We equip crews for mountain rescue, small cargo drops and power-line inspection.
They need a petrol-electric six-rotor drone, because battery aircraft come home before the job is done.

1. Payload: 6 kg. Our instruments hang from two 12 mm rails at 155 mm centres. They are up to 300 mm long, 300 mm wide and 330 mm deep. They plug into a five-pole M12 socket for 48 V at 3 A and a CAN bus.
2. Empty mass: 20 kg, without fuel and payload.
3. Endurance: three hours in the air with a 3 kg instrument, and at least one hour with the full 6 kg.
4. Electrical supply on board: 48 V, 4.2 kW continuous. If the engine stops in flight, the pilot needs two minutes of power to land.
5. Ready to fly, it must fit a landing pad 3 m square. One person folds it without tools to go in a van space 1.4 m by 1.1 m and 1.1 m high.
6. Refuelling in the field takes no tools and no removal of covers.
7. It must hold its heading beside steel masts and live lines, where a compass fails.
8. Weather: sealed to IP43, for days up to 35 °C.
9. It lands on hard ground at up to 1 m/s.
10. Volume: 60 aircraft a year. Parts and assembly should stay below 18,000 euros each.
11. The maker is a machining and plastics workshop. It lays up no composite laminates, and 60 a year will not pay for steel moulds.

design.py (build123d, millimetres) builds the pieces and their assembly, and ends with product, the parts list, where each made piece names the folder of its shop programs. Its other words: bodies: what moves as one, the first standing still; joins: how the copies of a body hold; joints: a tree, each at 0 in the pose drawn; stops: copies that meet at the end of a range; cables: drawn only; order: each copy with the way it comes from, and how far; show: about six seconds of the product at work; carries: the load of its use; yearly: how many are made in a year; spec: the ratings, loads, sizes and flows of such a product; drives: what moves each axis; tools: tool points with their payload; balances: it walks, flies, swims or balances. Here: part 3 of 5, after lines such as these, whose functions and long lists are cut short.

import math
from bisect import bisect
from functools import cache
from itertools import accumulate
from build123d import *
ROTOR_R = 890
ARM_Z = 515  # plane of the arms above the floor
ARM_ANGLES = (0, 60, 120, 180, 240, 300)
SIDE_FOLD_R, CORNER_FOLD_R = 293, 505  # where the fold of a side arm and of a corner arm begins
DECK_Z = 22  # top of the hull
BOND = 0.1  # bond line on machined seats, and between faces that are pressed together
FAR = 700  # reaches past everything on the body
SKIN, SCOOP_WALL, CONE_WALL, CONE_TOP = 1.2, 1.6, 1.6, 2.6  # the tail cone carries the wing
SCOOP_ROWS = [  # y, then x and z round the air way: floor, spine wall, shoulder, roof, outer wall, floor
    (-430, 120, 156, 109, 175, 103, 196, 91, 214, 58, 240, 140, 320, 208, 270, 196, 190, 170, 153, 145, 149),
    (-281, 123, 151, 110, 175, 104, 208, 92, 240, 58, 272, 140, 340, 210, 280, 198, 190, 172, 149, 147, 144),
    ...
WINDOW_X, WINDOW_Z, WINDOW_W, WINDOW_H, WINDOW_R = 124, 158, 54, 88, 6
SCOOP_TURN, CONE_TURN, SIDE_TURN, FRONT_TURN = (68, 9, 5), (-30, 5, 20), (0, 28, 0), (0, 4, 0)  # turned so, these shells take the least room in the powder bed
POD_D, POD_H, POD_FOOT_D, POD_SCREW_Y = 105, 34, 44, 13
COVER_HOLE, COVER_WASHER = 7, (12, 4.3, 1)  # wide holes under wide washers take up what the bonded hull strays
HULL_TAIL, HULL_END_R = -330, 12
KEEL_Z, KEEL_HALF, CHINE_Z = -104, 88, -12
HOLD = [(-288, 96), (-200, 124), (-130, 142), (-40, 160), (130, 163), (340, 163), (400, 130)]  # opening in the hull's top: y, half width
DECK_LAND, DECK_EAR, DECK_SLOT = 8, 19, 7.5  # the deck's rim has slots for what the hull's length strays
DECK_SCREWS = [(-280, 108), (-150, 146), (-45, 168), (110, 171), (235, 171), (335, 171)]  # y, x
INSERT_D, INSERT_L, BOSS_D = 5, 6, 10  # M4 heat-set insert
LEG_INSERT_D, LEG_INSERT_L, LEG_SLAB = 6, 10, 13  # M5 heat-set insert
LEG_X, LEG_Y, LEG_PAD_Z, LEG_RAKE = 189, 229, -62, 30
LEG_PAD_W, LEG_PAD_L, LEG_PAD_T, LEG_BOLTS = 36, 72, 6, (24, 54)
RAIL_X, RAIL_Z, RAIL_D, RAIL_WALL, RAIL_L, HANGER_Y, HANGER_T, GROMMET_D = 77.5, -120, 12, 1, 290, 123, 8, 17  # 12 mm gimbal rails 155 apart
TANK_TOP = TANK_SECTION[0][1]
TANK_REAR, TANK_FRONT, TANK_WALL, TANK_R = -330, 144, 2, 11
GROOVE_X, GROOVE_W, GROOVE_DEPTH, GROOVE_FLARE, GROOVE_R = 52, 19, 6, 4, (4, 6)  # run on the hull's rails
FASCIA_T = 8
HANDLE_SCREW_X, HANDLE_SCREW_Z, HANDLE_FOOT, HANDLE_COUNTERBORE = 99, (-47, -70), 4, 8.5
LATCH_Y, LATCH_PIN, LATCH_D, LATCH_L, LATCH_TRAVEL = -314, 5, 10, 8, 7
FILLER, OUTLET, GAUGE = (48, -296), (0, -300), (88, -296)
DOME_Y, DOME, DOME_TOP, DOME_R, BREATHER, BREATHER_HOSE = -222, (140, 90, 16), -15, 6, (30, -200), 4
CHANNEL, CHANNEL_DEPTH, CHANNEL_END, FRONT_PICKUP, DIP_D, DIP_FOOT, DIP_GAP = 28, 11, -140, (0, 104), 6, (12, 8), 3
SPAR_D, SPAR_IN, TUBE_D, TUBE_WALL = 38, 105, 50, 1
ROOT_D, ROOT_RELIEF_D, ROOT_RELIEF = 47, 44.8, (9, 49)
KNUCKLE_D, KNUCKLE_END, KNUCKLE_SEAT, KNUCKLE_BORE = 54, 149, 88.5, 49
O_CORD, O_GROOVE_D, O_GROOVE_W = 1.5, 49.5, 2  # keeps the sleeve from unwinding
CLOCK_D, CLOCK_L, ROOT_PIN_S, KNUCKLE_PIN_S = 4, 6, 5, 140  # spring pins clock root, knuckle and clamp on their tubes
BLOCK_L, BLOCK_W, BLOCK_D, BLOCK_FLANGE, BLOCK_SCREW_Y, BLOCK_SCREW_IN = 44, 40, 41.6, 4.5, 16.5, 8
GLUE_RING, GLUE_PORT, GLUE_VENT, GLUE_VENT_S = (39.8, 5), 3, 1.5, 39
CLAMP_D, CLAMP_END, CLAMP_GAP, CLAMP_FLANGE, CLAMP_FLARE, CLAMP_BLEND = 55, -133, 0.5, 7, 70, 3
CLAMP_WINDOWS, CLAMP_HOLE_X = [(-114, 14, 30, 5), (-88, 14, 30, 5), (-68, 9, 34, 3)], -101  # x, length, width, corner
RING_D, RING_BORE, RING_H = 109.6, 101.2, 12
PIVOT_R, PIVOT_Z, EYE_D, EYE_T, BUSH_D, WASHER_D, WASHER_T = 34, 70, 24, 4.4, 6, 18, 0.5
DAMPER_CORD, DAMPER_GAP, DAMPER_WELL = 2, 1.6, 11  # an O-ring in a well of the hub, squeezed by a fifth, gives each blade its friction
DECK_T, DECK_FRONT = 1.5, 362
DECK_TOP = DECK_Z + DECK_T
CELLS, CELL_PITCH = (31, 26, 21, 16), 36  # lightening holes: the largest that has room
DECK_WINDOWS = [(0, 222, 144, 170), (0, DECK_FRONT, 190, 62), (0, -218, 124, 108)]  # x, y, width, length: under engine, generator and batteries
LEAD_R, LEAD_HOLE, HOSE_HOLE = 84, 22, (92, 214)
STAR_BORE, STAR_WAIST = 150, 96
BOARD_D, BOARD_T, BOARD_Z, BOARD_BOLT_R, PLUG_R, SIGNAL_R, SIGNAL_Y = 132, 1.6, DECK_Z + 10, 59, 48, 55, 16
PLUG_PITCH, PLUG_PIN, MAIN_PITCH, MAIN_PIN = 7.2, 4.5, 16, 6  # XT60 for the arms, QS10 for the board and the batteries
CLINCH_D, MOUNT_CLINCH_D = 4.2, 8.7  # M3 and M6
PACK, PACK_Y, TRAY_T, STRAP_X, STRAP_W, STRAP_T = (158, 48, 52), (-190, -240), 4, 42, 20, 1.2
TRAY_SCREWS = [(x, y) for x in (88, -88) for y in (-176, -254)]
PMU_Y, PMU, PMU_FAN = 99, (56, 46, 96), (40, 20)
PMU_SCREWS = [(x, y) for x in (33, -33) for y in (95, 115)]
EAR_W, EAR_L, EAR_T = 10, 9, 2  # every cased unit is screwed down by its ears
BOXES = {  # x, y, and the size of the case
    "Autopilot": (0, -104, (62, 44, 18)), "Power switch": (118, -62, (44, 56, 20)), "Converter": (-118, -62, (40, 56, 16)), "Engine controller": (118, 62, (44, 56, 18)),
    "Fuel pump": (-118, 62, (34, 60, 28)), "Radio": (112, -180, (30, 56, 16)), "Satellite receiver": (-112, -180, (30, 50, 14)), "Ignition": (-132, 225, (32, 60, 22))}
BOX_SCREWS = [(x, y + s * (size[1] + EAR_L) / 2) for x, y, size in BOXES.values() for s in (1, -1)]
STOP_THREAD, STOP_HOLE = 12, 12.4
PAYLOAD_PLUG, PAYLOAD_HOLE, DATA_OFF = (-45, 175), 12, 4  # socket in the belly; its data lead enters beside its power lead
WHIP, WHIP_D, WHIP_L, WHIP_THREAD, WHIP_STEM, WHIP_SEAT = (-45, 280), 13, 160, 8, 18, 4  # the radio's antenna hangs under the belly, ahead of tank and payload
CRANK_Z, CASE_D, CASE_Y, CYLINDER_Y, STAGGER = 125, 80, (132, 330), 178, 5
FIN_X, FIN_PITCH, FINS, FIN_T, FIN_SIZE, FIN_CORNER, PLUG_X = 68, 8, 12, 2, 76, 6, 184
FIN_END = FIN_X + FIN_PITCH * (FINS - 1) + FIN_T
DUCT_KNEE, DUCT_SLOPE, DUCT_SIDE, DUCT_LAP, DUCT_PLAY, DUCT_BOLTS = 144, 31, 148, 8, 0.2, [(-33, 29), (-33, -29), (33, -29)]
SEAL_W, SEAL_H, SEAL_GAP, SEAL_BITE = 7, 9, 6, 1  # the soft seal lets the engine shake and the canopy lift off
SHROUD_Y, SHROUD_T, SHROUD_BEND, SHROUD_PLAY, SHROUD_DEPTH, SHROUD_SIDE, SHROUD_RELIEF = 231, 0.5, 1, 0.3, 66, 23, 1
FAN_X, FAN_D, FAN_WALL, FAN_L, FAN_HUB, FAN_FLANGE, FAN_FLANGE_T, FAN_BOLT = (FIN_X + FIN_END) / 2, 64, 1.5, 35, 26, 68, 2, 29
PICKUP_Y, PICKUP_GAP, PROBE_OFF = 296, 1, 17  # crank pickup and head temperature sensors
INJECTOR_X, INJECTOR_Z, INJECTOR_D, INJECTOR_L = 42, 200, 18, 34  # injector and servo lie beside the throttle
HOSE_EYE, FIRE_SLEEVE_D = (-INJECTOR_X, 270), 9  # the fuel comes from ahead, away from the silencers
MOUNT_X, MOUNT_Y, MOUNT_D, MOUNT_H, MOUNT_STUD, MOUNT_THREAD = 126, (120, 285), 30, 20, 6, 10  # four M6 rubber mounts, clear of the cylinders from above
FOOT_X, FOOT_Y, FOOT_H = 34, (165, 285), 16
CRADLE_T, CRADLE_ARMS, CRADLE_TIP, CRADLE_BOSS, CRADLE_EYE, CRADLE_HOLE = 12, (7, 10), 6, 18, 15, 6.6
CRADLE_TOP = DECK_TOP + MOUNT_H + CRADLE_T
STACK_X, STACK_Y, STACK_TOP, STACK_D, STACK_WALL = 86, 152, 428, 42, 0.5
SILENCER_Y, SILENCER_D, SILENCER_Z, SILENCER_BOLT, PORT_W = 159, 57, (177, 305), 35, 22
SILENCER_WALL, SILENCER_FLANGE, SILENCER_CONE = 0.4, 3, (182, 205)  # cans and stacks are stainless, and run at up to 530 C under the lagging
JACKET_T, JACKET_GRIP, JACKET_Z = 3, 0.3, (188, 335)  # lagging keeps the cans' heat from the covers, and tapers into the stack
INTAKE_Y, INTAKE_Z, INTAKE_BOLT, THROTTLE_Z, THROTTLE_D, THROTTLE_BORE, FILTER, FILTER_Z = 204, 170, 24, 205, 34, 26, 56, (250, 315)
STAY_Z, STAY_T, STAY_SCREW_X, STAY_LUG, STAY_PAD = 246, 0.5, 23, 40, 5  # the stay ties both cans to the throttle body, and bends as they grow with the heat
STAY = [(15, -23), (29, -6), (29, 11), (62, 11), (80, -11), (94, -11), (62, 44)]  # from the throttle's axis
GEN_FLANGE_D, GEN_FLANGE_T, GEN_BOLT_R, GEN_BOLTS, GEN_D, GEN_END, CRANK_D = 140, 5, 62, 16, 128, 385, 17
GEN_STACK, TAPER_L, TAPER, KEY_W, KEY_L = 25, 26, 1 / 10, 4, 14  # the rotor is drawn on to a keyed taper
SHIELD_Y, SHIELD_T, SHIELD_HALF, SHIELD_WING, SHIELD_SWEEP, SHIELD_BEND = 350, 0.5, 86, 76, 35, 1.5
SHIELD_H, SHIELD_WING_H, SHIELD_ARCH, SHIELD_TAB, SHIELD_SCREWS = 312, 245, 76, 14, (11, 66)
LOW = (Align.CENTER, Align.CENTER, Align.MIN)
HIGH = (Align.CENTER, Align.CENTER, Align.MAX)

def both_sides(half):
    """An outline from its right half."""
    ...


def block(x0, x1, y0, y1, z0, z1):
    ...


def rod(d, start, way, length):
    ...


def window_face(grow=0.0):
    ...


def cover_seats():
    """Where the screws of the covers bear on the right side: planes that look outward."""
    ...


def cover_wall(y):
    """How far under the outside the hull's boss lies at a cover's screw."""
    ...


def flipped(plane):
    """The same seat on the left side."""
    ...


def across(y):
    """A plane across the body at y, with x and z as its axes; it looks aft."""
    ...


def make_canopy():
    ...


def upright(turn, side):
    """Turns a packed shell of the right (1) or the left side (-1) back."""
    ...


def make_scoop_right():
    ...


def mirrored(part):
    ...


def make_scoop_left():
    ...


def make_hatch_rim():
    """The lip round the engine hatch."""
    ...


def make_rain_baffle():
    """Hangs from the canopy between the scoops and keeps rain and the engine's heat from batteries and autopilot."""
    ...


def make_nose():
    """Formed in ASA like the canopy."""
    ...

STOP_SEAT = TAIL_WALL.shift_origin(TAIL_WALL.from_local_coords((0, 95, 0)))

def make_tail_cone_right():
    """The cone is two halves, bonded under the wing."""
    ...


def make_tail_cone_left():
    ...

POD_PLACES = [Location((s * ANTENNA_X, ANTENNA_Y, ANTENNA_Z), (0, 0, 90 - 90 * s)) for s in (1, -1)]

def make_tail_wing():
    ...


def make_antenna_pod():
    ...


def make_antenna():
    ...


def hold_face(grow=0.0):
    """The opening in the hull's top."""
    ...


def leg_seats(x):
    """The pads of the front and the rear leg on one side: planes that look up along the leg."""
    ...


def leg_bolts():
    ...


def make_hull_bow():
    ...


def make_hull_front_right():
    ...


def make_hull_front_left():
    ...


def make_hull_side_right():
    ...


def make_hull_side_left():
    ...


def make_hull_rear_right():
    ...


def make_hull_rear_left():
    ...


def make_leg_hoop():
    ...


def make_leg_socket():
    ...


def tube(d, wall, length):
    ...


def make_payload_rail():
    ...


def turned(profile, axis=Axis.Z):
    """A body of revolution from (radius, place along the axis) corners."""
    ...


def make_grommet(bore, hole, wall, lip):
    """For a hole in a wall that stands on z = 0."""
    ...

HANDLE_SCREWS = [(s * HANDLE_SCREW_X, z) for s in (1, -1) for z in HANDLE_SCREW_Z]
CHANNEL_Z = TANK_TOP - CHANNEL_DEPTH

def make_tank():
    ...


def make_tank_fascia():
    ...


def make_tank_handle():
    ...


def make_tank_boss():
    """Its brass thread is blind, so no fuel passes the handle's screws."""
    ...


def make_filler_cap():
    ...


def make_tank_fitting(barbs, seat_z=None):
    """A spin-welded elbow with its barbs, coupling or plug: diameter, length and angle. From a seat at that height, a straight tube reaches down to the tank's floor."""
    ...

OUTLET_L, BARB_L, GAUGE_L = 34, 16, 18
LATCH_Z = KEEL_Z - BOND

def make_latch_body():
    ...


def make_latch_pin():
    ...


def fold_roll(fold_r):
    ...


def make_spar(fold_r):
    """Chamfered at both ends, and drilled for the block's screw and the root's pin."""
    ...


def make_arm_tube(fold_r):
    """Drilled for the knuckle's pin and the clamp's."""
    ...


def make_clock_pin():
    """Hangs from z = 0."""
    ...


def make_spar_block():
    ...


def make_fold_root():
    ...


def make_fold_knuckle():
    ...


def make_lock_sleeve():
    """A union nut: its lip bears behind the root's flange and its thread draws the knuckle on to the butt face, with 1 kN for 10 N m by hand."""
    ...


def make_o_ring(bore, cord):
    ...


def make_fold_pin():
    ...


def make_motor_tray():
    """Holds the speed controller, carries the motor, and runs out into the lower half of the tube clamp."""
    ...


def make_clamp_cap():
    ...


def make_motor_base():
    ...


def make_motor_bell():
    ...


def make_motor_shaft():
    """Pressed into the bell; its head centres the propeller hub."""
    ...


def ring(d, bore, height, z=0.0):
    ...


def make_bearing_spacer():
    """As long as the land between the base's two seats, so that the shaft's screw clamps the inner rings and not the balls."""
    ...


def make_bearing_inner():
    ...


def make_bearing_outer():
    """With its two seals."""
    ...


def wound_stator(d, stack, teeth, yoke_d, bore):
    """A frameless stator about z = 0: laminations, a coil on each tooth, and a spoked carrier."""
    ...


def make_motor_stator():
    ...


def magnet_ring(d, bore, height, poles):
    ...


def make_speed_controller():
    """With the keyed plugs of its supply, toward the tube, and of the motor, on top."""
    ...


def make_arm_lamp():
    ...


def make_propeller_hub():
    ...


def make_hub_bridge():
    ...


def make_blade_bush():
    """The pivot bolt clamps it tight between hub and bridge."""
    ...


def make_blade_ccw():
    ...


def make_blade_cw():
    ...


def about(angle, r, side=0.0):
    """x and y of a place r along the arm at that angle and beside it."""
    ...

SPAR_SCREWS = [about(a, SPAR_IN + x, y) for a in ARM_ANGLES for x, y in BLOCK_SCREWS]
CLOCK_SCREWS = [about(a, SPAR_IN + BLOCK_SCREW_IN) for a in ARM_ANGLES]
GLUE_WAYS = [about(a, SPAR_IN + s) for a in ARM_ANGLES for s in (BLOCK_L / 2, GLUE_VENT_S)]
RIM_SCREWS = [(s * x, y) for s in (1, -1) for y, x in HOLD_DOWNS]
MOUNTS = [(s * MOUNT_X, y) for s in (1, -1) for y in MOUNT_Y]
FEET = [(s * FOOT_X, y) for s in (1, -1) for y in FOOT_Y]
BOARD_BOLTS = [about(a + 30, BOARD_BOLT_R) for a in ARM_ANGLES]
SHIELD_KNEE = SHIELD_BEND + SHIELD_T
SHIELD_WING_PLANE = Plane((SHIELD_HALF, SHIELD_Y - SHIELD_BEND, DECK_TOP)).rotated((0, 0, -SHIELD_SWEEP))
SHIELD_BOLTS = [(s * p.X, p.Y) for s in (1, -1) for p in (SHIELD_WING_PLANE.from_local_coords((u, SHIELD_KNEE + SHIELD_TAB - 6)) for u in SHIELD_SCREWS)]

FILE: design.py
LEAD_WAYS = [*(about(a, LEAD_R) for a in ARM_ANGLES), *((s * HOSE_HOLE[0], HOSE_HOLE[1]) for s in (1, -1))]
CLINCHES = TRAY_SCREWS + SHIELD_BOLTS + PMU_SCREWS + BOX_SCREWS
DECK_HOLES = [*((p, 3.4) for p in SPAR_SCREWS + CLOCK_SCREWS), *((p, MOUNT_CLINCH_D) for p in MOUNTS), *((p, CLINCH_D) for p in BOARD_BOLTS + CLINCHES),
              *((p, 2 * GLUE_PORT) for p in GLUE_WAYS), *((p, LEAD_HOLE) for p in LEAD_WAYS), ((0, 0), 2 * LEAD_HOLE)]


def make_main_deck():
    rim = hold_face(1).face()
    kept = [*((p, d / 2 + (9 if p in MOUNTS else 4)) for p, d in DECK_HOLES), *((p, DECK_SLOT) for p in RIM_SCREWS)]

    def room(cell):
        """The radius that is free round a place."""
        windows = (math.hypot(max(abs(cell[0] - x) - width / 2, 0), max(abs(cell[1] - y) - length / 2, 0)) - 5 for x, y, width, length in DECK_WINDOWS)
        return min(rim.outer_wire().distance_to(cell), DECK_FRONT - 5 - cell[1], *windows, *(math.dist(cell, p) - r for p, r in kept))

    with BuildPart() as deck:
        with BuildSketch() as plan:
            Polygon(*both_sides([(HOLD[0][1], HOLD[0][0] - DECK_LAND), *((x, y) for y, x in DECK_SCREWS), (DECK_SCREWS[-1][1] - 2 * DECK_LAND, DECK_FRONT)]), align=None)
            with Locations(*RIM_SCREWS):
                Circle(DECK_EAR / 2)
            fillet([v for v in plan.vertices() if v.Y < DECK_FRONT and min(abs(v.Y - y) for y, _ in DECK_SCREWS) > 1], 5)
            for d in sorted({d for _, d in DECK_HOLES}):
                with Locations(*(place for place, size in DECK_HOLES if size == d)):
                    Circle(d / 2, mode=Mode.SUBTRACT)
            with Locations(*RIM_SCREWS):
                SlotOverall(DECK_SLOT, 4.5, rotation=90, mode=Mode.SUBTRACT)
            for x, y, width, length in DECK_WINDOWS:
                with Locations((x, y)):
                    RectangleRounded(width, length, 20, mode=Mode.SUBTRACT)
            fillet(plan.vertices().group_by(Axis.Y)[-1], 3)
            cells = [((i + j % 2 / 2) * CELL_PITCH, j * CELL_PITCH * math.sin(math.pi / 3)) for i in range(-5, 5) for j in range(-10, 12)]
            sizes = {cell: next((d for d in CELLS if d / 2 <= free), 0) for cell in cells if rim.is_inside(cell) for free in [room(cell)]}
            for d in CELLS:
                with Locations(*(cell for cell, size in sizes.items() if size == d)):
                    Circle(d / 2, mode=Mode.SUBTRACT)
        extrude(amount=DECK_T)
    return deck.part


def make_lower_deck():
    tip, half = SPAR_IN + BLOCK_L, BLOCK_W / 2 + 2
    with BuildPart() as deck:
        with BuildSketch() as plan:
            Polygon(*(p for a in ARM_ANGLES for p in (about(a, tip, -half), about(a, tip, half), about(a, SPAR_IN, half), about(a + 30, STAR_WAIST), about(a + 60, SPAR_IN, -half))), align=None)
            fillet(plan.vertices(), 5)
            Circle(STAR_BORE / 2, mode=Mode.SUBTRACT)
            with PolarLocations(SPAR_IN + BLOCK_L / 2 - 6, 6):
                SlotOverall(BLOCK_L - 4, 18, mode=Mode.SUBTRACT)
            with Locations(*SPAR_SCREWS):
                Circle(1.7, mode=Mode.SUBTRACT)
        extrude(amount=DECK_T)
    return deck.part

def make_engine_cradle():
    """Its arms taper from the engine's feet to the mounts. The rear ones sweep back, so that a driver passes the cylinders."""
    with BuildPart() as cradle:
        with BuildSketch() as plan:
            for foot, mount, root in zip(FEET, MOUNTS, 2 * CRADLE_ARMS):
                reach = Vector(mount) - Vector(foot)
                with Locations(Location(foot, math.degrees(math.atan2(reach.Y, reach.X)))):
                    Polygon((0, -root / 2), (reach.length, -CRADLE_TIP / 2), (reach.length, CRADLE_TIP / 2), (0, root / 2), align=None)
            for y, root in zip(FOOT_Y, CRADLE_ARMS):
                with Locations((0, y)):
                    Rectangle(2 * FOOT_X, root)
            with Locations((0, sum(FOOT_Y) / 2)):
                Rectangle(CRADLE_TIP, FOOT_Y[1] - FOOT_Y[0])
            for places, d in ((FEET, CRADLE_BOSS), (MOUNTS, CRADLE_EYE)):
                with Locations(*places):
                    Circle(d / 2)
            fillet([v for v in plan.vertices() if abs(v.X) < MOUNT_X and v.Y < FOOT_Y[1] + CRADLE_ARMS[1] / 2 + 0.1 and abs(v.Y - FOOT_Y[1]) > 1], 5)
            with Locations(*MOUNTS, *FEET):
                Circle(CRADLE_HOLE / 2, mode=Mode.SUBTRACT)
        extrude(amount=CRADLE_T)
    return cradle.part


SHIELD_TAB_SPAN = (SHIELD_SCREWS[0] - 6, SHIELD_SCREWS[1] + 6)


def make_heat_shield():
    """Stands round the generator and keeps the engine's heat from the nose."""
    foot, (u0, u1), r, t = SHIELD_KNEE + 2, SHIELD_TAB_SPAN, SHIELD_BEND, SHIELD_T
    wing = SHIELD_WING_PLANE
    with BuildPart() as shield:
        with BuildSketch(across(SHIELD_Y + t)):
            with Locations((0, DECK_TOP + foot)):
                Rectangle(SHIELD_HALF, SHIELD_H - foot, align=(Align.MIN, Align.MIN))
            with Locations((0, CRANK_Z)):
                Circle(SHIELD_ARCH, mode=Mode.SUBTRACT)
                Rectangle(2 * SHIELD_ARCH, 2 * CRANK_Z, align=(Align.CENTER, Align.MAX), mode=Mode.SUBTRACT)
        extrude(amount=t)
        with BuildSketch(Plane(wing.origin, x_dir=wing.y_dir, z_dir=wing.x_dir)):
            with Locations((r, foot)):
                Rectangle(t, SHIELD_H - foot, align=(Align.MIN, Align.MIN))
        revolve(axis=Axis(wing.origin, (0, 0, 1)), revolution_arc=SHIELD_SWEEP)
        with BuildSketch(Plane(wing.from_local_coords((0, r + t)), x_dir=wing.x_dir, z_dir=-wing.y_dir)):
            Polygon((0, foot), (u0, foot), (u0, r + t), (u1, r + t), (u1, foot), (SHIELD_WING, foot), (SHIELD_WING, SHIELD_WING_H), (4, SHIELD_H), (0, SHIELD_H), align=None)
        extrude(amount=t)
        with BuildSketch(Plane(wing.from_local_coords((u0, r + t + r, r + t)), x_dir=wing.y_dir, z_dir=wing.x_dir)):
            Circle(r + t)
            Circle(r, mode=Mode.SUBTRACT)
            Rectangle(2 * r, 2 * r, align=(Align.MAX, Align.MAX), mode=Mode.INTERSECT)
            with Locations((0, -r)):
                Rectangle(SHIELD_TAB - r, t, align=(Align.MIN, Align.MAX))
        extrude(amount=u1 - u0)
        add([rod(3.4, (x, y, DECK_TOP), (0, 0, 1), t) for x, y in SHIELD_BOLTS], mode=Mode.SUBTRACT)
        mirror(about=Plane.YZ)
    return shield.part


PACK_MIDDLE, PACK_SPAN = sum(PACK_Y) / 2, PACK_Y[0] - PACK_Y[1] + PACK[1]


def make_battery_tray():
    wall = 1.6
    with BuildPart() as tray:
        with BuildSketch():
            with Locations((0, PACK_MIDDLE)):
                RectangleRounded(PACK[0] + 2 * wall + 0.6, PACK_SPAN + 2 * wall + 0.6, 3)
        extrude(amount=TRAY_T + 12)
        with Locations(*((x, y) for x, y in TRAY_SCREWS)):
            Box(16, 12, 3, align=LOW)
            Hole(1.7)
        with Locations(*((0, y, TRAY_T) for y in PACK_Y)):
            Box(PACK[0] + 0.6, PACK[1] + 0.6, 20, align=LOW, mode=Mode.SUBTRACT)
            with GridLocations(4 * STRAP_X - 38, 1, 2, 1):
                Box(20, PACK[1] - 14, 20, mode=Mode.SUBTRACT)
            Box(2 * STRAP_X - STRAP_W - 12, PACK[1] - 14, 20, mode=Mode.SUBTRACT)
        with Locations((STRAP_X, PACK_MIDDLE), (-STRAP_X, PACK_MIDDLE)):
            Box(STRAP_W + 2, 2 * PACK_SPAN, TRAY_T / 2, align=LOW, mode=Mode.SUBTRACT)
            with GridLocations(1, PACK_SPAN + 10, 1, 2):
                Box(STRAP_W + 2, 10, 20, align=LOW, mode=Mode.SUBTRACT)
    return tray.part


def case(size, corner=3):
    with BuildPart() as box:
        with BuildSketch():
            RectangleRounded(*size[:2], corner)
        extrude(amount=size[2])
        chamfer(box.faces().sort_by(Axis.Z)[-1].edges(), 1)
    return box.part


PACK_PORT_Z, PACK_PLUG_L, BALANCE_L = 34, 16, 5


def make_battery():
    """With the keyed plug of its power leads on one end, and that of its cell taps and thermistor on the other."""
    with BuildPart() as pack:
        add(case(PACK, 4))
        with BuildSketch(Plane.YZ.offset(PACK[0] / 2)) as plug:
            with Locations((0, PACK_PORT_Z)):
                Rectangle(MAIN_PITCH, 2 * MAIN_PITCH)
            chamfer(plug.vertices().group_by(Axis.Y)[0], 2.5)
        extrude(amount=PACK_PLUG_L)
        with Locations((-PACK[0] / 2, 0, PACK_PORT_Z)):
            Box(BALANCE_L, 22, 6, align=(Align.MAX, Align.CENTER, Align.CENTER))
    return pack.part


def make_battery_strap():
    with BuildPart() as strap:
        with BuildSketch(Plane.YZ):
            with Locations((0, (PACK[2] + TRAY_T * 1.5) / 2)):
                RectangleRounded(PACK_SPAN + 2 * STRAP_T, PACK[2] + TRAY_T / 2 + 2 * STRAP_T, STRAP_T)
                Rectangle(PACK_SPAN, PACK[2] + TRAY_T / 2, mode=Mode.SUBTRACT)
        extrude(amount=STRAP_W / 2, both=True)
    return strap.part


def make_power_manager():
    """Its fan blows forward through the heat sink's slots: 110 W of loss warm it by about 40 K."""
    side, depth = PMU_FAN
    with BuildPart() as unit:
        add(case(PMU))
        with Locations((0, 0, PMU[2])), GridLocations(6, 1, 8, 1):
            Box(3.5, PMU[1], 32, align=HIGH, mode=Mode.SUBTRACT)
        with BuildSketch(across(-PMU[1] / 2)):
            with Locations((0, PMU[2] - side / 2)):
                RectangleRounded(side, side, 3)
                Circle(side / 2 - 1.5, mode=Mode.SUBTRACT)
                Circle(side / 5)
                with PolarLocations(side / 3, 7):
                    Rectangle(side / 3, 2)
        extrude(amount=depth)
        with Locations(*((x, y - PMU_Y) for x, y in PMU_SCREWS)):
            Box(EAR_W + 1, EAR_L, EAR_T, align=LOW)
            Cylinder(1.7, EAR_T, align=LOW, mode=Mode.SUBTRACT)
    return unit.part


def make_cased_unit(name):
    """With an ear at each end and two rows of keyed sockets on top."""
    size = BOXES[name][2]
    with BuildPart() as unit:
        add(case(size))
        with BuildSketch():
            RectangleRounded(EAR_W, size[1] + 2 * EAR_L, 3)
            with GridLocations(1, size[1] + EAR_L, 1, 2):
                Circle(1.7, mode=Mode.SUBTRACT)
        extrude(amount=EAR_T)
        with Locations((0, 0, size[2])), GridLocations(size[0] / 2, size[1] / 3.5, 2, 3):
            Box(size[0] / 3, 6, 2, align=LOW)
    return unit.part


def make_power_board():
    """Lacquered against damp after soldering."""
    with BuildPart() as board:
        with BuildSketch():
            Circle(BOARD_D / 2)
            with Locations(*BOARD_BOLTS):
                Circle(1.6, mode=Mode.SUBTRACT)
            with PolarLocations(PLUG_R, len(ARM_ANGLES)), GridLocations(1, PLUG_PITCH, 1, 2):
                Circle(PLUG_PIN / 2, mode=Mode.SUBTRACT)
            with GridLocations(1, MAIN_PITCH, 1, 2):
                Circle(MAIN_PIN / 2, mode=Mode.SUBTRACT)
        extrude(amount=BOARD_T)
    return board.part


PLUG_H = 24


def make_power_plug(pitch):
    """A mated plug and socket, keyed by the two bevelled corners at its minus pole, which lies toward -y."""
    with BuildPart() as plug:
        with BuildSketch() as plan:
            Rectangle(pitch + 1, 2 * pitch + 1.5)
            chamfer(plan.vertices().group_by(Axis.Y)[0], 2.5)
        extrude(amount=PLUG_H)
    return plug.part


def make_payload_socket():
    seat = PAYLOAD_HOLE / 2
    return turned([(0, -1), (4.1, -1), (4.1, -10), (seat, -10), (seat, -3), (seat + 2.5, -3), (seat + 2.5, 0), (seat, 0), (seat, 12), (0, 12)])


def make_radio_antenna():
    stem, foot = WHIP_THREAD / 2, WHIP_D / 2
    return turned([(0, WHIP_STEM), (stem, WHIP_STEM), (stem, 0), (foot, 0), (foot, -25), (foot - 2, -35), (foot - 3, 2 - WHIP_L), (foot - 4.5, -WHIP_L), (0, -WHIP_L)])


def make_stop_button():
    thread = STOP_THREAD / 2
    return turned([(0, 6), (4, 5.5), (5, 3), (8, 3), (8.5, 0), (thread, 0), (thread, -12), (5, -12), (5, -19), (0, -19)])


def make_thin_nut(d, flats, height):
    with BuildPart() as nut:
        with BuildSketch():
            RegularPolygon(flats / 2, 6, major_radius=False)
            Circle(d / 2, mode=Mode.SUBTRACT)
        extrude(amount=height)
    return nut.part


# ================================================================ engine and generator
GEN_Y = CASE_Y[1] + GEN_FLANGE_T
GEN_BOLT_PLACES = [(x, CRANK_Z + z) for x, z in (about(360 / GEN_BOLTS * (k + 0.5), GEN_BOLT_R) for k in range(GEN_BOLTS))]
SILENCER_BOLTS = [(s * STACK_X + k * SILENCER_BOLT, SILENCER_Y) for s in (1, -1) for k in (1, -1)]
STAY_SCREWS = [(s * x, y) for s in (1, -1) for x, y in ((STAY_SCREW_X, INTAKE_Y), (STACK_X, SILENCER_Y + STAY_LUG))]
INTAKE_BOLTS = [(0, INTAKE_Y + k * INTAKE_BOLT) for k in (1, -1)]
CRANK_AXIS = Plane((0, 0, CRANK_Z), x_dir=(1, 0, 0), z_dir=(0, 1, 0))
CRANK_SEAT, GEN_MIDDLE, KEY_Y0 = GEN_END - TAPER_L, GEN_END - 12 - GEN_STACK / 2, GEN_END - TAPER_L + 5
KEY_TOP, KEY_FLOOR = CRANK_D / 2 + 0.8, CRANK_D / 2 + 0.8 - KEY_W
FAN_BOLTS = [(sx * FAN_BOLT, sz * FAN_BOLT) for sx in (1, -1) for sz in (1, -1)]
FAN_POSTS = [(s * FAN_X + x, CRANK_Z + z) for s in (1, -1) for x, z in FAN_BOLTS]
DUCT_Y = SCOOP_ROWS[-1][0] + SCOOP_WALL + SEAL_GAP
DUCT_POSTS = [(s * (FAN_X + x), CRANK_Z + z) for s in (1, -1) for x, z in DUCT_BOLTS]
FLANGE_HOLES = [*((x, y, SILENCER_Z[0]) for x, y in SILENCER_BOLTS), *((x, y, INTAKE_Z) for x, y in INTAKE_BOLTS)]
PROBES = [(s * FIN_END, CYLINDER_Y + s * STAGGER - PROBE_OFF, CRANK_Z) for s in (1, -1)]
PICKUP_BOSS, PICKUP_L, PROBE_L = 32, 12, 10


def make_engine():
    """Air-cooled two-stroke opposed twin of 80 cc."""
    with BuildPart() as engine:
        add(rod(CASE_D, (0, CASE_Y[0], CRANK_Z), (0, 1, 0), 100))
        add(rod(CASE_D - 28, (0, CASE_Y[0], CRANK_Z), (0, 1, 0), CASE_Y[1] - CASE_Y[0]))
        add(rod(GEN_FLANGE_D, (0, CASE_Y[1], CRANK_Z), (0, 1, 0), GEN_FLANGE_T))
        add(block(-5, 5, FOOT_Y[0] - 10, FOOT_Y[1] + 10, CRADLE_TOP + 4, CRANK_Z))
        for y in FOOT_Y:
            add(block(-FOOT_X - 9, FOOT_X + 9, y - 10, y + 10, CRADLE_TOP, CRADLE_TOP + FOOT_H))
        with BuildSketch(Plane.XY.offset(CRANK_Z + 22)):
            Polygon((-50, CASE_Y[1] - 26), (50, CASE_Y[1] - 26), (24, CASE_Y[1]), (-24, CASE_Y[1]), align=None)
        extrude(amount=4)
        for s in (1, -1):
            axis = Plane((0, CYLINDER_Y + s * STAGGER, CRANK_Z), x_dir=(0, 1, 0), z_dir=(s, 0, 0))
            add(rod(48, axis.origin, axis.z_dir, FIN_END - FIN_T))
            add(rod(17, axis.origin, axis.z_dir, PLUG_X))
            with BuildSketch(*(axis.offset(FIN_X + k * FIN_PITCH) for k in range(FINS))):
                RectangleRounded(FIN_SIZE, FIN_SIZE, FIN_CORNER)
            extrude(amount=FIN_T)
            with BuildSketch(Plane((s * STACK_X, SILENCER_Y, SILENCER_Z[0]))):
                SlotCenterToCenter(2 * SILENCER_BOLT, PORT_W)
            extrude(amount=-10)
            add(rod(PORT_W - 1, (s * STACK_X, SILENCER_Y, CRANK_Z), (0, 0, 1), SILENCER_Z[0] - CRANK_Z - 1))
        with BuildSketch(Plane((0, INTAKE_Y, INTAKE_Z))):
            RectangleRounded(38, 2 * INTAKE_BOLT + 14, 7)
        extrude(amount=-24)
        add([rod(7, (x, SHROUD_Y, z), (0, -1, 0), SHROUD_Y - CYLINDER_Y - FIN_SIZE / 3) for x, z in FAN_POSTS])
        add([rod(7, (x, DUCT_Y + SHROUD_T, z), (0, 1, 0), CYLINDER_Y - FIN_SIZE / 3 - DUCT_Y) for x, z in DUCT_POSTS])
        add(rod(14, (0, PICKUP_Y, CRANK_Z), (1, 0, 0), PICKUP_BOSS))
        with BuildSketch(Plane((0, HOSE_EYE[1], CRANK_Z - 3))):  # eye that holds the fuel hose
            SlotCenterPoint((HOSE_EYE[0] / 2, 0), (HOSE_EYE[0], 0), FIRE_SLEEVE_D + 8)
            with Locations((HOSE_EYE[0], 0)):
                Circle(FIRE_SLEEVE_D / 2 + 0.1, mode=Mode.SUBTRACT)
        extrude(amount=6)
        add([rod(3, (x, SHROUD_Y, z), (0, -1, 0), 9) for x, z in FAN_POSTS], mode=Mode.SUBTRACT)
        add([rod(3, (x, DUCT_Y + SHROUD_T, z), (0, 1, 0), 9) for x, z in DUCT_POSTS], mode=Mode.SUBTRACT)
        add([rod(5, probe, (-probe[0], 0, 0), 9) for probe in PROBES], mode=Mode.SUBTRACT)
        add(rod(8, (0, PICKUP_Y, CRANK_Z), (1, 0, 0), PICKUP_BOSS), mode=Mode.SUBTRACT)
        add(rod(CRANK_D + 0.2, (0, GEN_Y, CRANK_Z), (0, -1, 0), 60), mode=Mode.SUBTRACT)
        add([rod(4.5, (x, GEN_Y, z), (0, -1, 0), GEN_FLANGE_T) for x, z in GEN_BOLT_PLACES], mode=Mode.SUBTRACT)
        add([rod(6, (x, y, CRADLE_TOP), (0, 0, 1), FOOT_H - 1) for x, y in FEET], mode=Mode.SUBTRACT)
        add([rod(5, place, (0, 0, -1), 10) for place in FLANGE_HOLES], mode=Mode.SUBTRACT)
    return engine.part


def taper_r(y):
    return (CRANK_D - (y - CRANK_SEAT) * TAPER) / 2


def make_crank_key():
    return block(KEY_FLOOR, KEY_TOP, -KEY_W / 2, KEY_W / 2, KEY_Y0, KEY_Y0 + KEY_L)


def make_crankshaft():
    """The end of the crankshaft that carries the generator's rotor, with its keyed taper and the notch that the pickup reads once a turn."""
    end = GEN_END - 2
    with BuildPart() as shaft:
        add(turned([(0, GEN_Y - 59.9), (CRANK_D / 2, GEN_Y - 59.9), (CRANK_D / 2, CRANK_SEAT), (taper_r(end), end), (5, end), (5, GEN_END + 16), (0, GEN_END + 16)]))
        add([make_crank_key(), block(CRANK_D / 2 - 2.5, CRANK_D, -2.5, 2.5, PICKUP_Y - 5, PICKUP_Y + 5)], mode=Mode.SUBTRACT)
    return shaft.part


def make_screw_in_sensor(d, reach, length):
    """Its thread points to -z and its plug to +z."""
    with BuildPart() as sensor:
        with BuildSketch():
            RegularPolygon(0.75 * d, 6, major_radius=False)
        extrude(amount=4)
        Cylinder(d / 2, reach, align=HIGH)
        Cylinder(d / 2, length, align=LOW)
    return sensor.part


SHROUD_HALF_X, SHROUD_HALF_Z = (FIN_END - FIN_X) / 2 + SHROUD_PLAY, FIN_SIZE / 2 + SHROUD_PLAY  # inside
SHROUD_NOTCH = (STACK_X - FAN_X, PORT_W + 1, SHROUD_Y - SILENCER_Y - (PORT_W + 1) / 2)  # round the exhaust port: x, width, how far from the front


def make_shroud_right():
    """A tray about the fan's axis, which is z; its four flanges close the fins to a duct."""
    r, t = SHROUD_BEND, SHROUD_T
    flat_x, flat_y = SHROUD_HALF_X - r, SHROUD_HALF_Z - r
    with BuildPart() as shroud:
        with BuildSketch():
            Rectangle(2 * flat_x, 2 * flat_y)
            Circle(FAN_D / 2, mode=Mode.SUBTRACT)
            with Locations(*FAN_BOLTS):
                Circle(1.7, mode=Mode.SUBTRACT)
        extrude(amount=t)
        for turn, reach, half, depth in ((0, flat_x, flat_y, SHROUD_SIDE), (90, flat_y, flat_x, SHROUD_DEPTH), (180, flat_x, flat_y, SHROUD_SIDE), (270, flat_y, flat_x, SHROUD_DEPTH)):
            with BuildSketch(Plane((*about(turn, reach), -r), x_dir=(*about(turn, 1), 0), z_dir=(*about(turn - 90, 1), 0))):
                Circle(r + t)
                Circle(r, mode=Mode.SUBTRACT)
                Rectangle(2 * r, 2 * r, align=(Align.MIN, Align.MIN), mode=Mode.INTERSECT)
                with Locations((r, 0)):
                    Rectangle(t, depth - r, align=(Align.MIN, Align.MAX))
            extrude(amount=half - SHROUD_RELIEF, both=True)
        x, width, start = SHROUD_NOTCH
        with BuildSketch(across(-flat_y)):
            with Locations((x, -start - SHROUD_DEPTH)):
                SlotOverall(2 * SHROUD_DEPTH, width, rotation=90)
        extrude(amount=2 * (r + t), mode=Mode.SUBTRACT)
    return shroud.part


def make_shroud_left():
    return mirrored(make_shroud_right())


DUCT_HALF_Z = SHROUD_HALF_Z + 1.5 * SHROUD_T + DUCT_PLAY  # to the middle of the sheet, like the corners below
DUCT_END, DUCT_BACK = SHROUD_Y - SHROUD_DEPTH + DUCT_LAP, DUCT_Y + SHROUD_T / 2
DUCT_APEX = CRANK_Z + DUCT_HALF_Z + (DUCT_KNEE - DUCT_BACK) / math.tan(math.radians(DUCT_SLOPE))
DUCT_CORNERS = [(DUCT_END, CRANK_Z - DUCT_HALF_Z), (DUCT_BACK, CRANK_Z - DUCT_HALF_Z), (DUCT_BACK, DUCT_APEX), (DUCT_KNEE, CRANK_Z + DUCT_HALF_Z), (DUCT_END, CRANK_Z + DUCT_HALF_Z)]
DUCT_LOW, DUCT_HIGH, DUCT_FOLD = CRANK_Z - SHROUD_HALF_Z + SHROUD_RELIEF, DUCT_APEX - 5.5, DUCT_Y + SHROUD_T + SHROUD_BEND  # the cheeks' folds
DUCT_CHEEK = [(DUCT_FOLD, DUCT_LOW), (DUCT_FOLD + 2, DUCT_LOW), (DUCT_FOLD + 2, CRANK_Z - DUCT_HALF_Z), (DUCT_SIDE, CRANK_Z - DUCT_HALF_Z), (DUCT_SIDE, CRANK_Z + DUCT_HALF_Z), DUCT_CORNERS[3],
              (DUCT_FOLD + 2, DUCT_HIGH), (DUCT_FOLD, DUCT_HIGH)]


def make_duct_right():
    """Its back faces the scoop's window, its cheeks lap the end fins, and its floor and sloping roof lap the shroud."""
    r, t, half = SHROUD_BEND, SHROUD_T, SHROUD_HALF_X - SHROUD_BEND
    with BuildPart() as duct:
        with BuildSketch(Plane.YZ.offset(FAN_X)):
            with BuildLine():
                FilletPolyline(*DUCT_CORNERS, radius=r + t / 2)
            trace(line_width=t)
        extrude(amount=half, both=True)
        for s in (1, -1):
            with BuildSketch(Plane((FAN_X + s * half, DUCT_FOLD, DUCT_LOW))):
                Circle(r + t)
                Circle(r, mode=Mode.SUBTRACT)
                with Locations((s * r, -r)):
                    Rectangle(2 * r, 2 * r, mode=Mode.INTERSECT)
            extrude(amount=DUCT_HIGH - DUCT_LOW)
            with BuildSketch(Plane.YZ.offset(FAN_X + s * SHROUD_HALF_X)):
                Polygon(*DUCT_CHEEK, align=None)
            extrude(amount=s * t)
        extrude(across(DUCT_Y) * window_face(), t, dir=(0, 1, 0), mode=Mode.SUBTRACT)
        add([rod(3.4, (x, DUCT_Y, z), (0, 1, 0), t) for x, z in DUCT_POSTS if x > 0], mode=Mode.SUBTRACT)
        with BuildSketch(Plane((STACK_X, SILENCER_Y, CRANK_Z + DUCT_HALF_Z))):
            SlotCenterPoint((0, PORT_W / 2), (0, 0), SHROUD_NOTCH[1])
        extrude(amount=t, both=True, mode=Mode.SUBTRACT)
    return duct.part


def make_duct_left():
    return mirrored(make_duct_right())


def make_duct_seal():
    """A D-shaped strip round the window, whose rounded back lets the scoop slide over it."""
    with BuildPart() as seal:
        with BuildSketch():
            RectangleRounded(WINDOW_W + 2 * SEAL_W, WINDOW_H + 2 * SEAL_W, WINDOW_R + SEAL_W)
            RectangleRounded(WINDOW_W, WINDOW_H, WINDOW_R, mode=Mode.SUBTRACT)
        extrude(amount=SEAL_GAP + SEAL_BITE)
        fillet(seal.faces().sort_by(Axis.Z)[-1].edges(), 3)
    return seal.part


def make_cooling_fan():
    with BuildPart() as fan:
        with BuildSketch():
            RectangleRounded(FAN_FLANGE, FAN_FLANGE, FAN_FLANGE / 2 - FAN_BOLT)
            with Locations(*FAN_BOLTS):
                Circle(1.7, mode=Mode.SUBTRACT)
        extrude(amount=FAN_FLANGE_T)
        Cylinder(FAN_D / 2 + FAN_WALL, FAN_L, align=LOW)
        Cylinder(FAN_D / 2, FAN_L, align=LOW, mode=Mode.SUBTRACT)
        with Locations((0, 0, 2)):
            Cylinder(FAN_HUB / 2, FAN_L - 2, align=LOW)
        with Locations((0, 0, 9)), PolarLocations(FAN_D / 2 - 11, 7):
            Box(20, 16, 1, rotation=(35, 0, 0))
        with Locations((0, 0, FAN_L - 6)), PolarLocations(FAN_D / 2 - 10, 4):
            Box(21, 1.5, 12)
    return fan.part


def make_generator_stator():
    with BuildPart() as stator:
        with Locations((0, 0, GEN_MIDDLE)):
            add(wound_stator(112, GEN_STACK, 18, 76, 40))
        add(ring(GEN_FLANGE_D, 30, 6, GEN_Y))
        add(ring(46, 30, 12, GEN_Y + 6))
        Cylinder(18, FAR, align=LOW, mode=Mode.SUBTRACT)
        with PolarLocations(GEN_BOLT_R, GEN_BOLTS, 180 / GEN_BOLTS):
            Cylinder(2, FAR, align=LOW, mode=Mode.SUBTRACT)
    return stator.part


def make_generator_rotor():
    with BuildPart() as rotor:
        with Locations((0, 0, GEN_MIDDLE + 3)):
            add(magnet_ring(GEN_D, 113.5, GEN_STACK + 12, 24))
        add(ring(GEN_D, 20, 3, GEN_END - 3))
        add(turned([(taper_r(CRANK_SEAT), CRANK_SEAT), (15, CRANK_SEAT), (15, GEN_END), (taper_r(GEN_END), GEN_END)]))
        add(block(0, KEY_TOP + 0.2, -KEY_W / 2, KEY_W / 2, CRANK_SEAT, GEN_END), mode=Mode.SUBTRACT)
        with Locations((0, 0, GEN_END)):
            with PolarLocations(46, 12):  # blades of the cooling fan
                Box(30, 1.5, 10, align=LOW)
            with PolarLocations(42, 12, 15):
                Cylinder(6, 3, align=HIGH, mode=Mode.SUBTRACT)
    return rotor.part


SPIGOT_TOP = SILENCER_Z[1] + 15


def silencer_can(grow, bottom, top):
    """A neck, a cone that clears the cooling duct, and the can."""
    neck, can = PORT_W / 2 - 1 + grow, SILENCER_D / 2 + grow
    cone = [(neck, SILENCER_Z[0]), (neck, SILENCER_CONE[0]), (can, SILENCER_CONE[1])]
    return Pos(0, SILENCER_Y) * (turned([(0, SILENCER_Z[0]), *cone, (can, top), (0, top)]) & block(-FAR, FAR, -FAR, FAR, bottom, FAR))


def stay_lug(play=0.0):
    return block(-6 - play, 6 + play, SILENCER_Y + SILENCER_D / 2 - 2, SILENCER_Y + STAY_LUG + 6, STAY_Z - STAY_PAD - play, STAY_Z + play)


def make_silencer():
    """Without its baffles."""
    (foot, top), spigot = SILENCER_Z, STACK_D - 2 * STACK_WALL - 0.2
    with BuildPart() as silencer:
        add([silencer_can(0, foot, top), stay_lug(), rod(spigot, (0, STACK_Y, top), (0, 0, 1), SPIGOT_TOP - top)])
        with BuildSketch(Plane((0, SILENCER_Y, foot))):
            SlotCenterToCenter(2 * SILENCER_BOLT, PORT_W)
            with GridLocations(2 * SILENCER_BOLT, 1, 2, 1):
                Circle(2.75, mode=Mode.SUBTRACT)
        extrude(amount=SILENCER_FLANGE)
        add(silencer_can(-SILENCER_WALL, foot, top - SILENCER_WALL), mode=Mode.SUBTRACT)
        add(rod(spigot - 2 * SILENCER_WALL, (0, STACK_Y, SPIGOT_TOP), (0, 0, -1), SPIGOT_TOP - top + 1), mode=Mode.SUBTRACT)
        add(rod(4, (0, SILENCER_Y + STAY_LUG, STAY_Z), (0, 0, -1), STAY_PAD), mode=Mode.SUBTRACT)
    return silencer.part


def make_silencer_jacket():
    """Wrapped round the can and tied with its wires, which press it on; the stay's lug stands out of its seam."""
    def sleeve(wall):
        sections = [(SILENCER_D, SILENCER_Y, SILENCER_Z[1] + wall), (STACK_D, STACK_Y, JACKET_Z[1])]
        cone = Solid.make_loft([Wire.make_circle(d / 2 + wall, Plane((0, y, z))) for d, y, z in sections])
        return cone + silencer_can(wall, JACKET_Z[0], SILENCER_Z[1] + wall)

    with BuildPart() as jacket:
        add(sleeve(JACKET_T))
        add([sleeve(-JACKET_GRIP), stay_lug(1)], mode=Mode.SUBTRACT)
    return jacket.part


def make_silencer_stay():
    with BuildPart() as stay:
        with BuildSketch() as plan:
            Polygon(*both_sides(STAY), align=None)
            fillet(plan.vertices(), 4)
            Circle(THROTTLE_D / 2 + 0.5, mode=Mode.SUBTRACT)
            with Locations(*((x, y - INTAKE_Y) for x, y in STAY_SCREWS)):
                Circle(2.25, mode=Mode.SUBTRACT)
        extrude(amount=STAY_T)
    return stay.part


def make_exhaust_stack():
    return tube(STACK_D, STACK_WALL, STACK_TOP - SILENCER_Z[1])


def make_throttle_body():
    """With its injector on the left, its servo on the right, and two ears for the silencers' stay."""
    with BuildPart() as body:
        with BuildSketch(Plane.XY.offset(INTAKE_Z)):
            RectangleRounded(38, 2 * INTAKE_BOLT + 14, 7)
            with GridLocations(1, 2 * INTAKE_BOLT, 1, 2):
                Circle(2.75, mode=Mode.SUBTRACT)
        extrude(amount=4)
        add(rod(THROTTLE_D, (0, 0, INTAKE_Z), (0, 0, 1), FILTER_Z[0] + 10 - INTAKE_Z))
        add([block(16, INJECTOR_X + 4, -7, 7, THROTTLE_Z - 24, THROTTLE_Z + 10), block(-INJECTOR_X - 4, -10, -7, 7, THROTTLE_Z - 24, THROTTLE_Z - 6)])
        add([rod(INJECTOR_D, (s * INJECTOR_X, 0, INJECTOR_Z), (0, 1, 0), INJECTOR_L) for s in (1, -1)])
        with BuildSketch(Plane.XY.offset(STAY_Z)):
            SlotCenterToCenter(2 * STAY_SCREW_X, 10)
            with GridLocations(2 * STAY_SCREW_X, 1, 2, 1):
                Circle(2, mode=Mode.SUBTRACT)
        extrude(amount=-STAY_PAD)
        add(rod(THROTTLE_BORE, (0, 0, INTAKE_Z), (0, 0, 1), FAR), mode=Mode.SUBTRACT)
        add(rod(5.1, (-17, 0, THROTTLE_Z), (1, 0, 0), 41.1), mode=Mode.SUBTRACT)
    return body.part


def make_throttle_valve():
    with BuildPart() as valve:
        add(rod(5, (-19, 0, 0), (1, 0, 0), 43))
        Cylinder(THROTTLE_BORE / 2 - 0.15, 1)
        add(rod(9, (-17.1, 0, 0), (-1, 0, 0), 2))
    return valve.part


def make_air_filter():
    with BuildPart() as box:
        with BuildSketch(Plane.XY.offset(FILTER_Z[0])) as plan:
            Rectangle(FILTER, FILTER)
            chamfer(plan.vertices(), 6)
        extrude(amount=FILTER_Z[1] - FILTER_Z[0])
        add(rod(THROTTLE_D - 1, (0, 0, FILTER_Z[0]), (0, 0, 1), 10), mode=Mode.SUBTRACT)  # the rubber neck is stretched on
    return box.part


def make_engine_mount():
    """The rubber's core is captive in a steel cup, which stops it every way."""
    cup, core, floor = MOUNT_D / 2, CRADLE_EYE / 2, MOUNT_H - MOUNT_THREAD
    return turned([(0, -MOUNT_STUD), (3, -MOUNT_STUD), (3, 0), (cup, 0), (cup, MOUNT_H - 7), (cup - 2, MOUNT_H - 5), (core + 2, MOUNT_H - 5), (core, MOUNT_H - 2), (core, MOUNT_H), (3, MOUNT_H),
                   (3, floor), (0, floor)])


# ================================================================ standard parts
def socket_screw(d, length, head):
    with BuildPart() as screw:
        add(turned([(0, -length), (0.39 * d, -length), (d / 2, 0.11 * d - length), (d / 2, 0), *head, (0, head[-1][1])]))
        with BuildSketch(Plane.XY.offset(head[-1][1])):
            RegularPolygon(0.31 * d, 6, major_radius=False)
        extrude(amount=-0.35 * d, mode=Mode.SUBTRACT)
    return screw.part


@cache
def button_screw(d, length):
    """ISO 7380."""
    r, high = {3: 5.7, 4: 7.6, 5: 9.5, 6: 10.5, 8: 14}[d] / 2, 0.55 * d
    return socket_screw(d, length, [(r, 0), (r, 0.15 * high), (0.9 * r, 0.4 * high), (0.7 * r, 0.72 * high), (0.43 * r, high)])


@cache
def cap_screw(d, length):
    """ISO 4762."""
    r = {3: 5.5, 4: 7, 5: 8.5}[d] / 2
    return socket_screw(d, length, [(r, 0), (r, 0.9 * d), (r - 0.1 * d, d)])


def make_clinch_nut(d, shank, body, height):
    return turned([(d / 2, -0.9), (shank / 2, -0.9), (shank / 2, 0), (body / 2, 0), (body / 2, height), (d / 2, height)])


def make_crank_nut():
    with BuildPart() as nut:
        with BuildSketch():
            RegularPolygon(8, 6, major_radius=False)
        extrude(amount=8.4)
        Cylinder(7, 11.4, align=LOW)
        Hole(5)
    return nut.part


# ================================================================ where things go
BODY = Pos(0, 0, ARM_Z)
FOLD_R = [SIDE_FOLD_R if angle % 180 == 0 else CORNER_FOLD_R for angle in ARM_ANGLES]
HANDS = [1, -1] * 3
ARMS = [BODY * Rot(0, 0, angle) for angle in ARM_ANGLES]
FOLDS = [arm * Pos(r, 0, 0) * Rot(fold_roll(r), 0, 0) for arm, r in zip(ARMS, FOLD_R)]
DRIVES = [arm * Pos(ROTOR_R, 0, 0) for arm in ARMS]
HUBS = [drive * Rot(0, 0, 90) for drive in DRIVES]
ROOTS = [hub * Rot(0, 0, turn) * Pos(PIVOT_R, 0, 0) for hub in HUBS for turn in (0, 180)]
SIDE, CORNER = [k for k in range(6) if FOLD_R[k] == SIDE_FOLD_R], [k for k in range(6) if FOLD_R[k] == CORNER_FOLD_R]
UP, DOWN, AFT, FORE = Rot(0, 0, 0), Rot(180, 0, 0), Rot(90, 0, 0), Rot(-90, 0, 0)
LEG_SEATS = [BODY * seat.location for x in (LEG_X, -LEG_X) for seat in leg_seats(x)]
CRANK = BODY * CRANK_AXIS.location
FANS = [BODY * Pos(s * FAN_X, SHROUD_Y, CRANK_Z) * FORE for s in (1, -1)]
CLOCK_PINS = [place for fold, drive in zip(FOLDS, DRIVES)
              for place in (fold * DOWN * Pos(ROOT_PIN_S, 0, ROOT_D / 2 - 0.2), fold * DOWN * Pos(KNUCKLE_PIN_S, 0, KNUCKLE_D / 2 - 0.2), drive * Pos(CLAMP_HOLE_X, 0, CLAMP_D / 2 - 0.2))]


def at(x, y, z, way=UP):
    return BODY * Pos(x, y, z) * way


if __name__ == "__main__":
    COVER_SEATS = [BODY * p.location for seat in cover_seats() for p in (seat, flipped(seat))]
    pod, antenna, hoop, socket, rail = make_antenna_pod(), make_antenna(), make_leg_hoop(), make_leg_socket(), make_payload_rail()
    grommet, deck_grommet = make_grommet(RAIL_D, GROMMET_D, HANGER_T, 2), make_grommet(17, LEAD_HOLE, DECK_T, 1.5)
    side_spar, corner_spar, side_tube, corner_tube = make_spar(SIDE_FOLD_R), make_spar(CORNER_FOLD_R), make_arm_tube(SIDE_FOLD_R), make_arm_tube(CORNER_FOLD_R)

    spar_block, root, knuckle, sleeve, o_ring, pin = make_spar_block(), make_fold_root(), make_fold_knuckle(), make_lock_sleeve(), make_o_ring(ROOT_D, O_CORD), make_fold_pin()
    tray, cap, base, bell, shaft = make_motor_tray(), make_clamp_cap(), make_motor_base(), make_motor_bell(), make_motor_shaft()
    stator, magnets, esc, lamp = make_motor_stator(), magnet_ring(RING_D, RING_BORE, RING_H, 42), make_speed_controller(), make_arm_lamp()
    inner_ring, outer_ring = make_bearing_inner(), make_bearing_outer()
    spacer, end_washer, blade_washer, damper = make_bearing_spacer(), ring(16, 8.4, 1.6), ring(WASHER_D, BUSH_D, WASHER_T), make_o_ring(BUSH_D, DAMPER_CORD)
    hub, bridge, bush, blade_ccw, blade_cw = make_propeller_hub(), make_hub_bridge(), make_blade_bush(), make_blade_ccw(), make_blade_cw()
    insert, standoff, clinch, tank_boss = ring(INSERT_D, 4, INSERT_L, -INSERT_L), ring(CLINCH_D, 3, BOARD_Z - DECK_Z), make_clinch_nut(3, CLINCH_D, 6.3, 1.5), make_tank_boss()
    pack, strap, plug, mount, silencer, stack = make_battery(), make_battery_strap(), make_power_plug(PLUG_PITCH), make_engine_mount(), make_silencer(), make_exhaust_stack()
    leg_insert, mount_nut, clock_pin = ring(LEG_INSERT_D, 5, LEG_INSERT_L, -LEG_INSERT_L), make_clinch_nut(6, MOUNT_CLINCH_D, 11, 4), make_clock_pin()
    fan, jacket, probe, seal, cover_washer = make_cooling_fan(), make_silencer_jacket(), make_screw_in_sensor(5, 8, PROBE_L), make_duct_seal(), ring(*COVER_WASHER)
    box = {name: at(x, y, DECK_TOP) * make_cased_unit(name) for name, (x, y, _) in BOXES.items()}
    assembly = Compound(children=[
        BODY * make_hull_bow(),  # Hull bow-1
        BODY * upright(FRONT_TURN, 1) * make_hull_front_right(),  # Hull front right-1
        BODY * upright(FRONT_TURN, -1) * make_hull_front_left(),  # Hull front left-1
        BODY * upright(SIDE_TURN, 1) * make_hull_side_right(),  # Hull side right-1
        BODY * upright(SIDE_TURN, -1) * make_hull_side_left(),  # Hull side left-1
        BODY * make_hull_rear_right(),  # Hull rear right-1
        BODY * make_hull_rear_left(),  # Hull rear left-1
        BODY * make_canopy(),  # Canopy-1
        BODY * upright(SCOOP_TURN, 1) * make_scoop_right(),  # Scoop right-1
        BODY * upright(SCOOP_TURN, -1) * make_scoop_left(),  # Scoop left-1
        BODY * make_hatch_rim(),  # Hatch rim-1
        BODY * make_rain_baffle(),  # Rain baffle-1
        BODY * make_nose(),  # Nose-1
        BODY * upright(CONE_TURN, 1) * make_tail_cone_right(),  # Tail cone right-1
        BODY * upright(CONE_TURN, -1) * make_tail_cone_left(),  # Tail cone left-1
        BODY * make_tail_wing(),  # Tail wing-1
        *[BODY * place * pod for place in POD_PLACES],  # Antenna pod
        *[BODY * place * antenna for place in POD_PLACES],  # Antenna
        *[BODY * place * Pos(0, s * POD_SCREW_Y, -4) * DOWN * button_screw(4, 10) for place in POD_PLACES for s in (1, -1)],  # Antenna screw
        BODY * STOP_SEAT.location * make_stop_button(),  # Stop button-1
        BODY * STOP_SEAT.offset(-CONE_WALL).location * make_thin_nut(STOP_THREAD, 14, -2.5),  # Button nut-1
        *[seat * Pos(0, 0, -cover_wall(seat.position.Y)) * insert for seat in COVER_SEATS],  # Cover insert
        *[seat * cover_washer for seat in COVER_SEATS],  # Cover washer
        *[seat * Pos(0, 0, COVER_WASHER[2]) * button_screw(4, 8) for seat in COVER_SEATS],  # Cover screw
        *[at(x, 0, 0) * hoop for x in (LEG_X, -LEG_X)],  # Leg hoop
        *[seat * socket for seat in LEG_SEATS],  # Leg socket
        *[seat * Pos(x, y) * DOWN * leg_insert for seat in LEG_SEATS for x, y in leg_bolts()],  # Leg insert
        *[seat * Pos(x, y, -LEG_PAD_T) * DOWN * button_screw(5, 16) for seat in LEG_SEATS for x, y in leg_bolts()],  # Leg screw
        *[at(x, -RAIL_L / 2, RAIL_Z, Rot(0, 0, 90)) * rail for x in (RAIL_X, -RAIL_X)],  # Payload rail
        *[at(x, y - HANGER_T / 2, RAIL_Z, FORE) * grommet for x in (RAIL_X, -RAIL_X) for y in (HANGER_Y, -HANGER_Y)],  # Rail grommet
        at(*PAYLOAD_PLUG, KEEL_Z - BOND) * make_payload_socket(),  # Payload socket-1
        at(*WHIP, KEEL_Z) * make_radio_antenna(),  # Radio antenna-1
        at(*WHIP, KEEL_Z + WHIP_SEAT) * make_thin_nut(WHIP_THREAD, 13, 4),  # Antenna nut-1
        BODY * make_tank(),  # Tank-1
        BODY * make_tank_fascia(),  # Tank fascia-1
        BODY * make_tank_handle(),  # Tank handle-1
        *[at(x, TANK_REAR, z, AFT) * tank_boss for x, z in HANDLE_SCREWS],  # Tank boss
        *[at(x, HULL_TAIL - FASCIA_T - HANDLE_FOOT, z, AFT) * button_screw(4, 20) for x, z in HANDLE_SCREWS],  # Handle screw
        at(*FILLER, TANK_TOP) * make_filler_cap(),  # Filler cap-1
        at(*OUTLET, TANK_TOP) * make_tank_fitting([(8, OUTLET_L, 180), (6, BARB_L, 90)], TANK_TOP),  # Fuel pickup-1
        at(*FRONT_PICKUP, CHANNEL_Z) * make_tank_fitting([(6, BARB_L, -90)], CHANNEL_Z),  # Front pickup-1
        at(*BREATHER, DOME_TOP) * make_tank_fitting([(5, BARB_L, 0)]),  # Tank vent-1
        at(*GAUGE, TANK_TOP) * make_tank_fitting([(7, GAUGE_L, 90)], TANK_TOP),  # Level sensor-1
        at(GROOVE_X, LATCH_Y, LATCH_Z) * make_latch_body(),  # Latch body-1
        at(GROOVE_X, LATCH_Y, LATCH_Z) * make_latch_pin(),  # Latch pin-1
        at(0, 0, DECK_Z) * make_main_deck(),  # Main deck-1
        *[at(x, y, DECK_Z) * deck_grommet for x, y in LEAD_WAYS],  # Deck grommet
        at(0, 0, -DECK_TOP) * make_lower_deck(),  # Lower deck-1
        *[arm * Pos(SPAR_IN, 0, 0) * spar_block for arm in ARMS],  # Spar block
        *[at(x, y, s * DECK_TOP, way) * button_screw(3, 6) for s, way in ((1, UP), (-1, DOWN)) for x, y in SPAR_SCREWS],  # Block screw
        *[at(x, y, DECK_TOP) * button_screw(3, 6) for x, y in CLOCK_SCREWS],  # Spar screw
        *[at(x, y, DECK_Z) * insert for x, y in RIM_SCREWS],  # Deck insert
        *[at(x, y, DECK_TOP) * button_screw(4, 8) for x, y in RIM_SCREWS],  # Deck screw
        *[at(x, y, DECK_Z) * standoff for x, y in BOARD_BOLTS],  # Standoff
        at(0, 0, BOARD_Z) * make_power_board(),  # Power board-1
        *[at(x, y, BOARD_Z + BOARD_T) * button_screw(3, 6) for x, y in BOARD_BOLTS],  # Board screw
        *[arm * Pos(PLUG_R, 0, BOARD_Z + BOARD_T) * plug for arm in ARMS],  # Arm plug
        at(0, 0, BOARD_Z + BOARD_T) * make_power_plug(MAIN_PITCH),  # Main plug-1
        *[at(x, y, DECK_Z, DOWN) * clinch for x, y in CLINCHES],  # Clinch nut
        at(0, 0, DECK_TOP) * make_battery_tray(),  # Battery tray-1
        *[at(x, y, DECK_TOP + 3) * button_screw(3, 6) for x, y in TRAY_SCREWS],  # Tray screw
        *[at(0, y, DECK_TOP + TRAY_T) * pack for y in PACK_Y],  # Battery
        *[at(x, PACK_MIDDLE, DECK_TOP) * strap for x in (STRAP_X, -STRAP_X)],  # Battery strap
        at(0, PMU_Y, DECK_TOP) * make_power_manager(),  # Power manager-1
        *[at(x, y, DECK_TOP + EAR_T) * button_screw(3, 6) for x, y in PMU_SCREWS + BOX_SCREWS],  # Unit screw
        box["Autopilot"],  # Autopilot-1
        box["Power switch"],  # Power switch-1
        box["Converter"],  # Converter-1
        box["Engine controller"],  # Engine controller-1
        box["Fuel pump"],  # Fuel pump-1
        box["Radio"],  # Radio-1
        box["Satellite receiver"],  # Satellite receiver-1
        box["Ignition"],  # Ignition-1
        *[at(x, y, DECK_TOP) * mount for x, y in MOUNTS],  # Engine mount
        *[at(x, y, DECK_Z, DOWN) * mount_nut for x, y in MOUNTS],  # Mount nut
        at(0, 0, CRADLE_TOP - CRADLE_T) * make_engine_cradle(),  # Engine cradle-1
        *[at(x, y, CRADLE_TOP) * button_screw(6, 20) for x, y in MOUNTS],  # Cradle screw
        BODY * make_engine(),  # Engine-1
        *[at(x, y, CRADLE_TOP - CRADLE_T, DOWN) * button_screw(6, 25) for x, y in FEET],  # Engine screw
        CRANK * make_crankshaft(),  # Crankshaft-1
        CRANK * make_crank_key(),  # Crank key-1
        at(PICKUP_BOSS, PICKUP_Y, CRANK_Z, Rot(0, 90, 0)) * make_screw_in_sensor(8, PICKUP_BOSS - CRANK_D / 2 - PICKUP_GAP, PICKUP_L),  # Crank pickup-1
        *[at(x, y, z, Rot(0, math.copysign(90, x), 0)) * probe for x, y, z in PROBES],  # Head sensor
        FANS[0] * make_shroud_right(),  # Shroud right-1
        FANS[1] * make_shroud_left(),  # Shroud left-1
        *[place * Pos(0, 0, SHROUD_T) * fan for place in FANS],  # Cooling fan
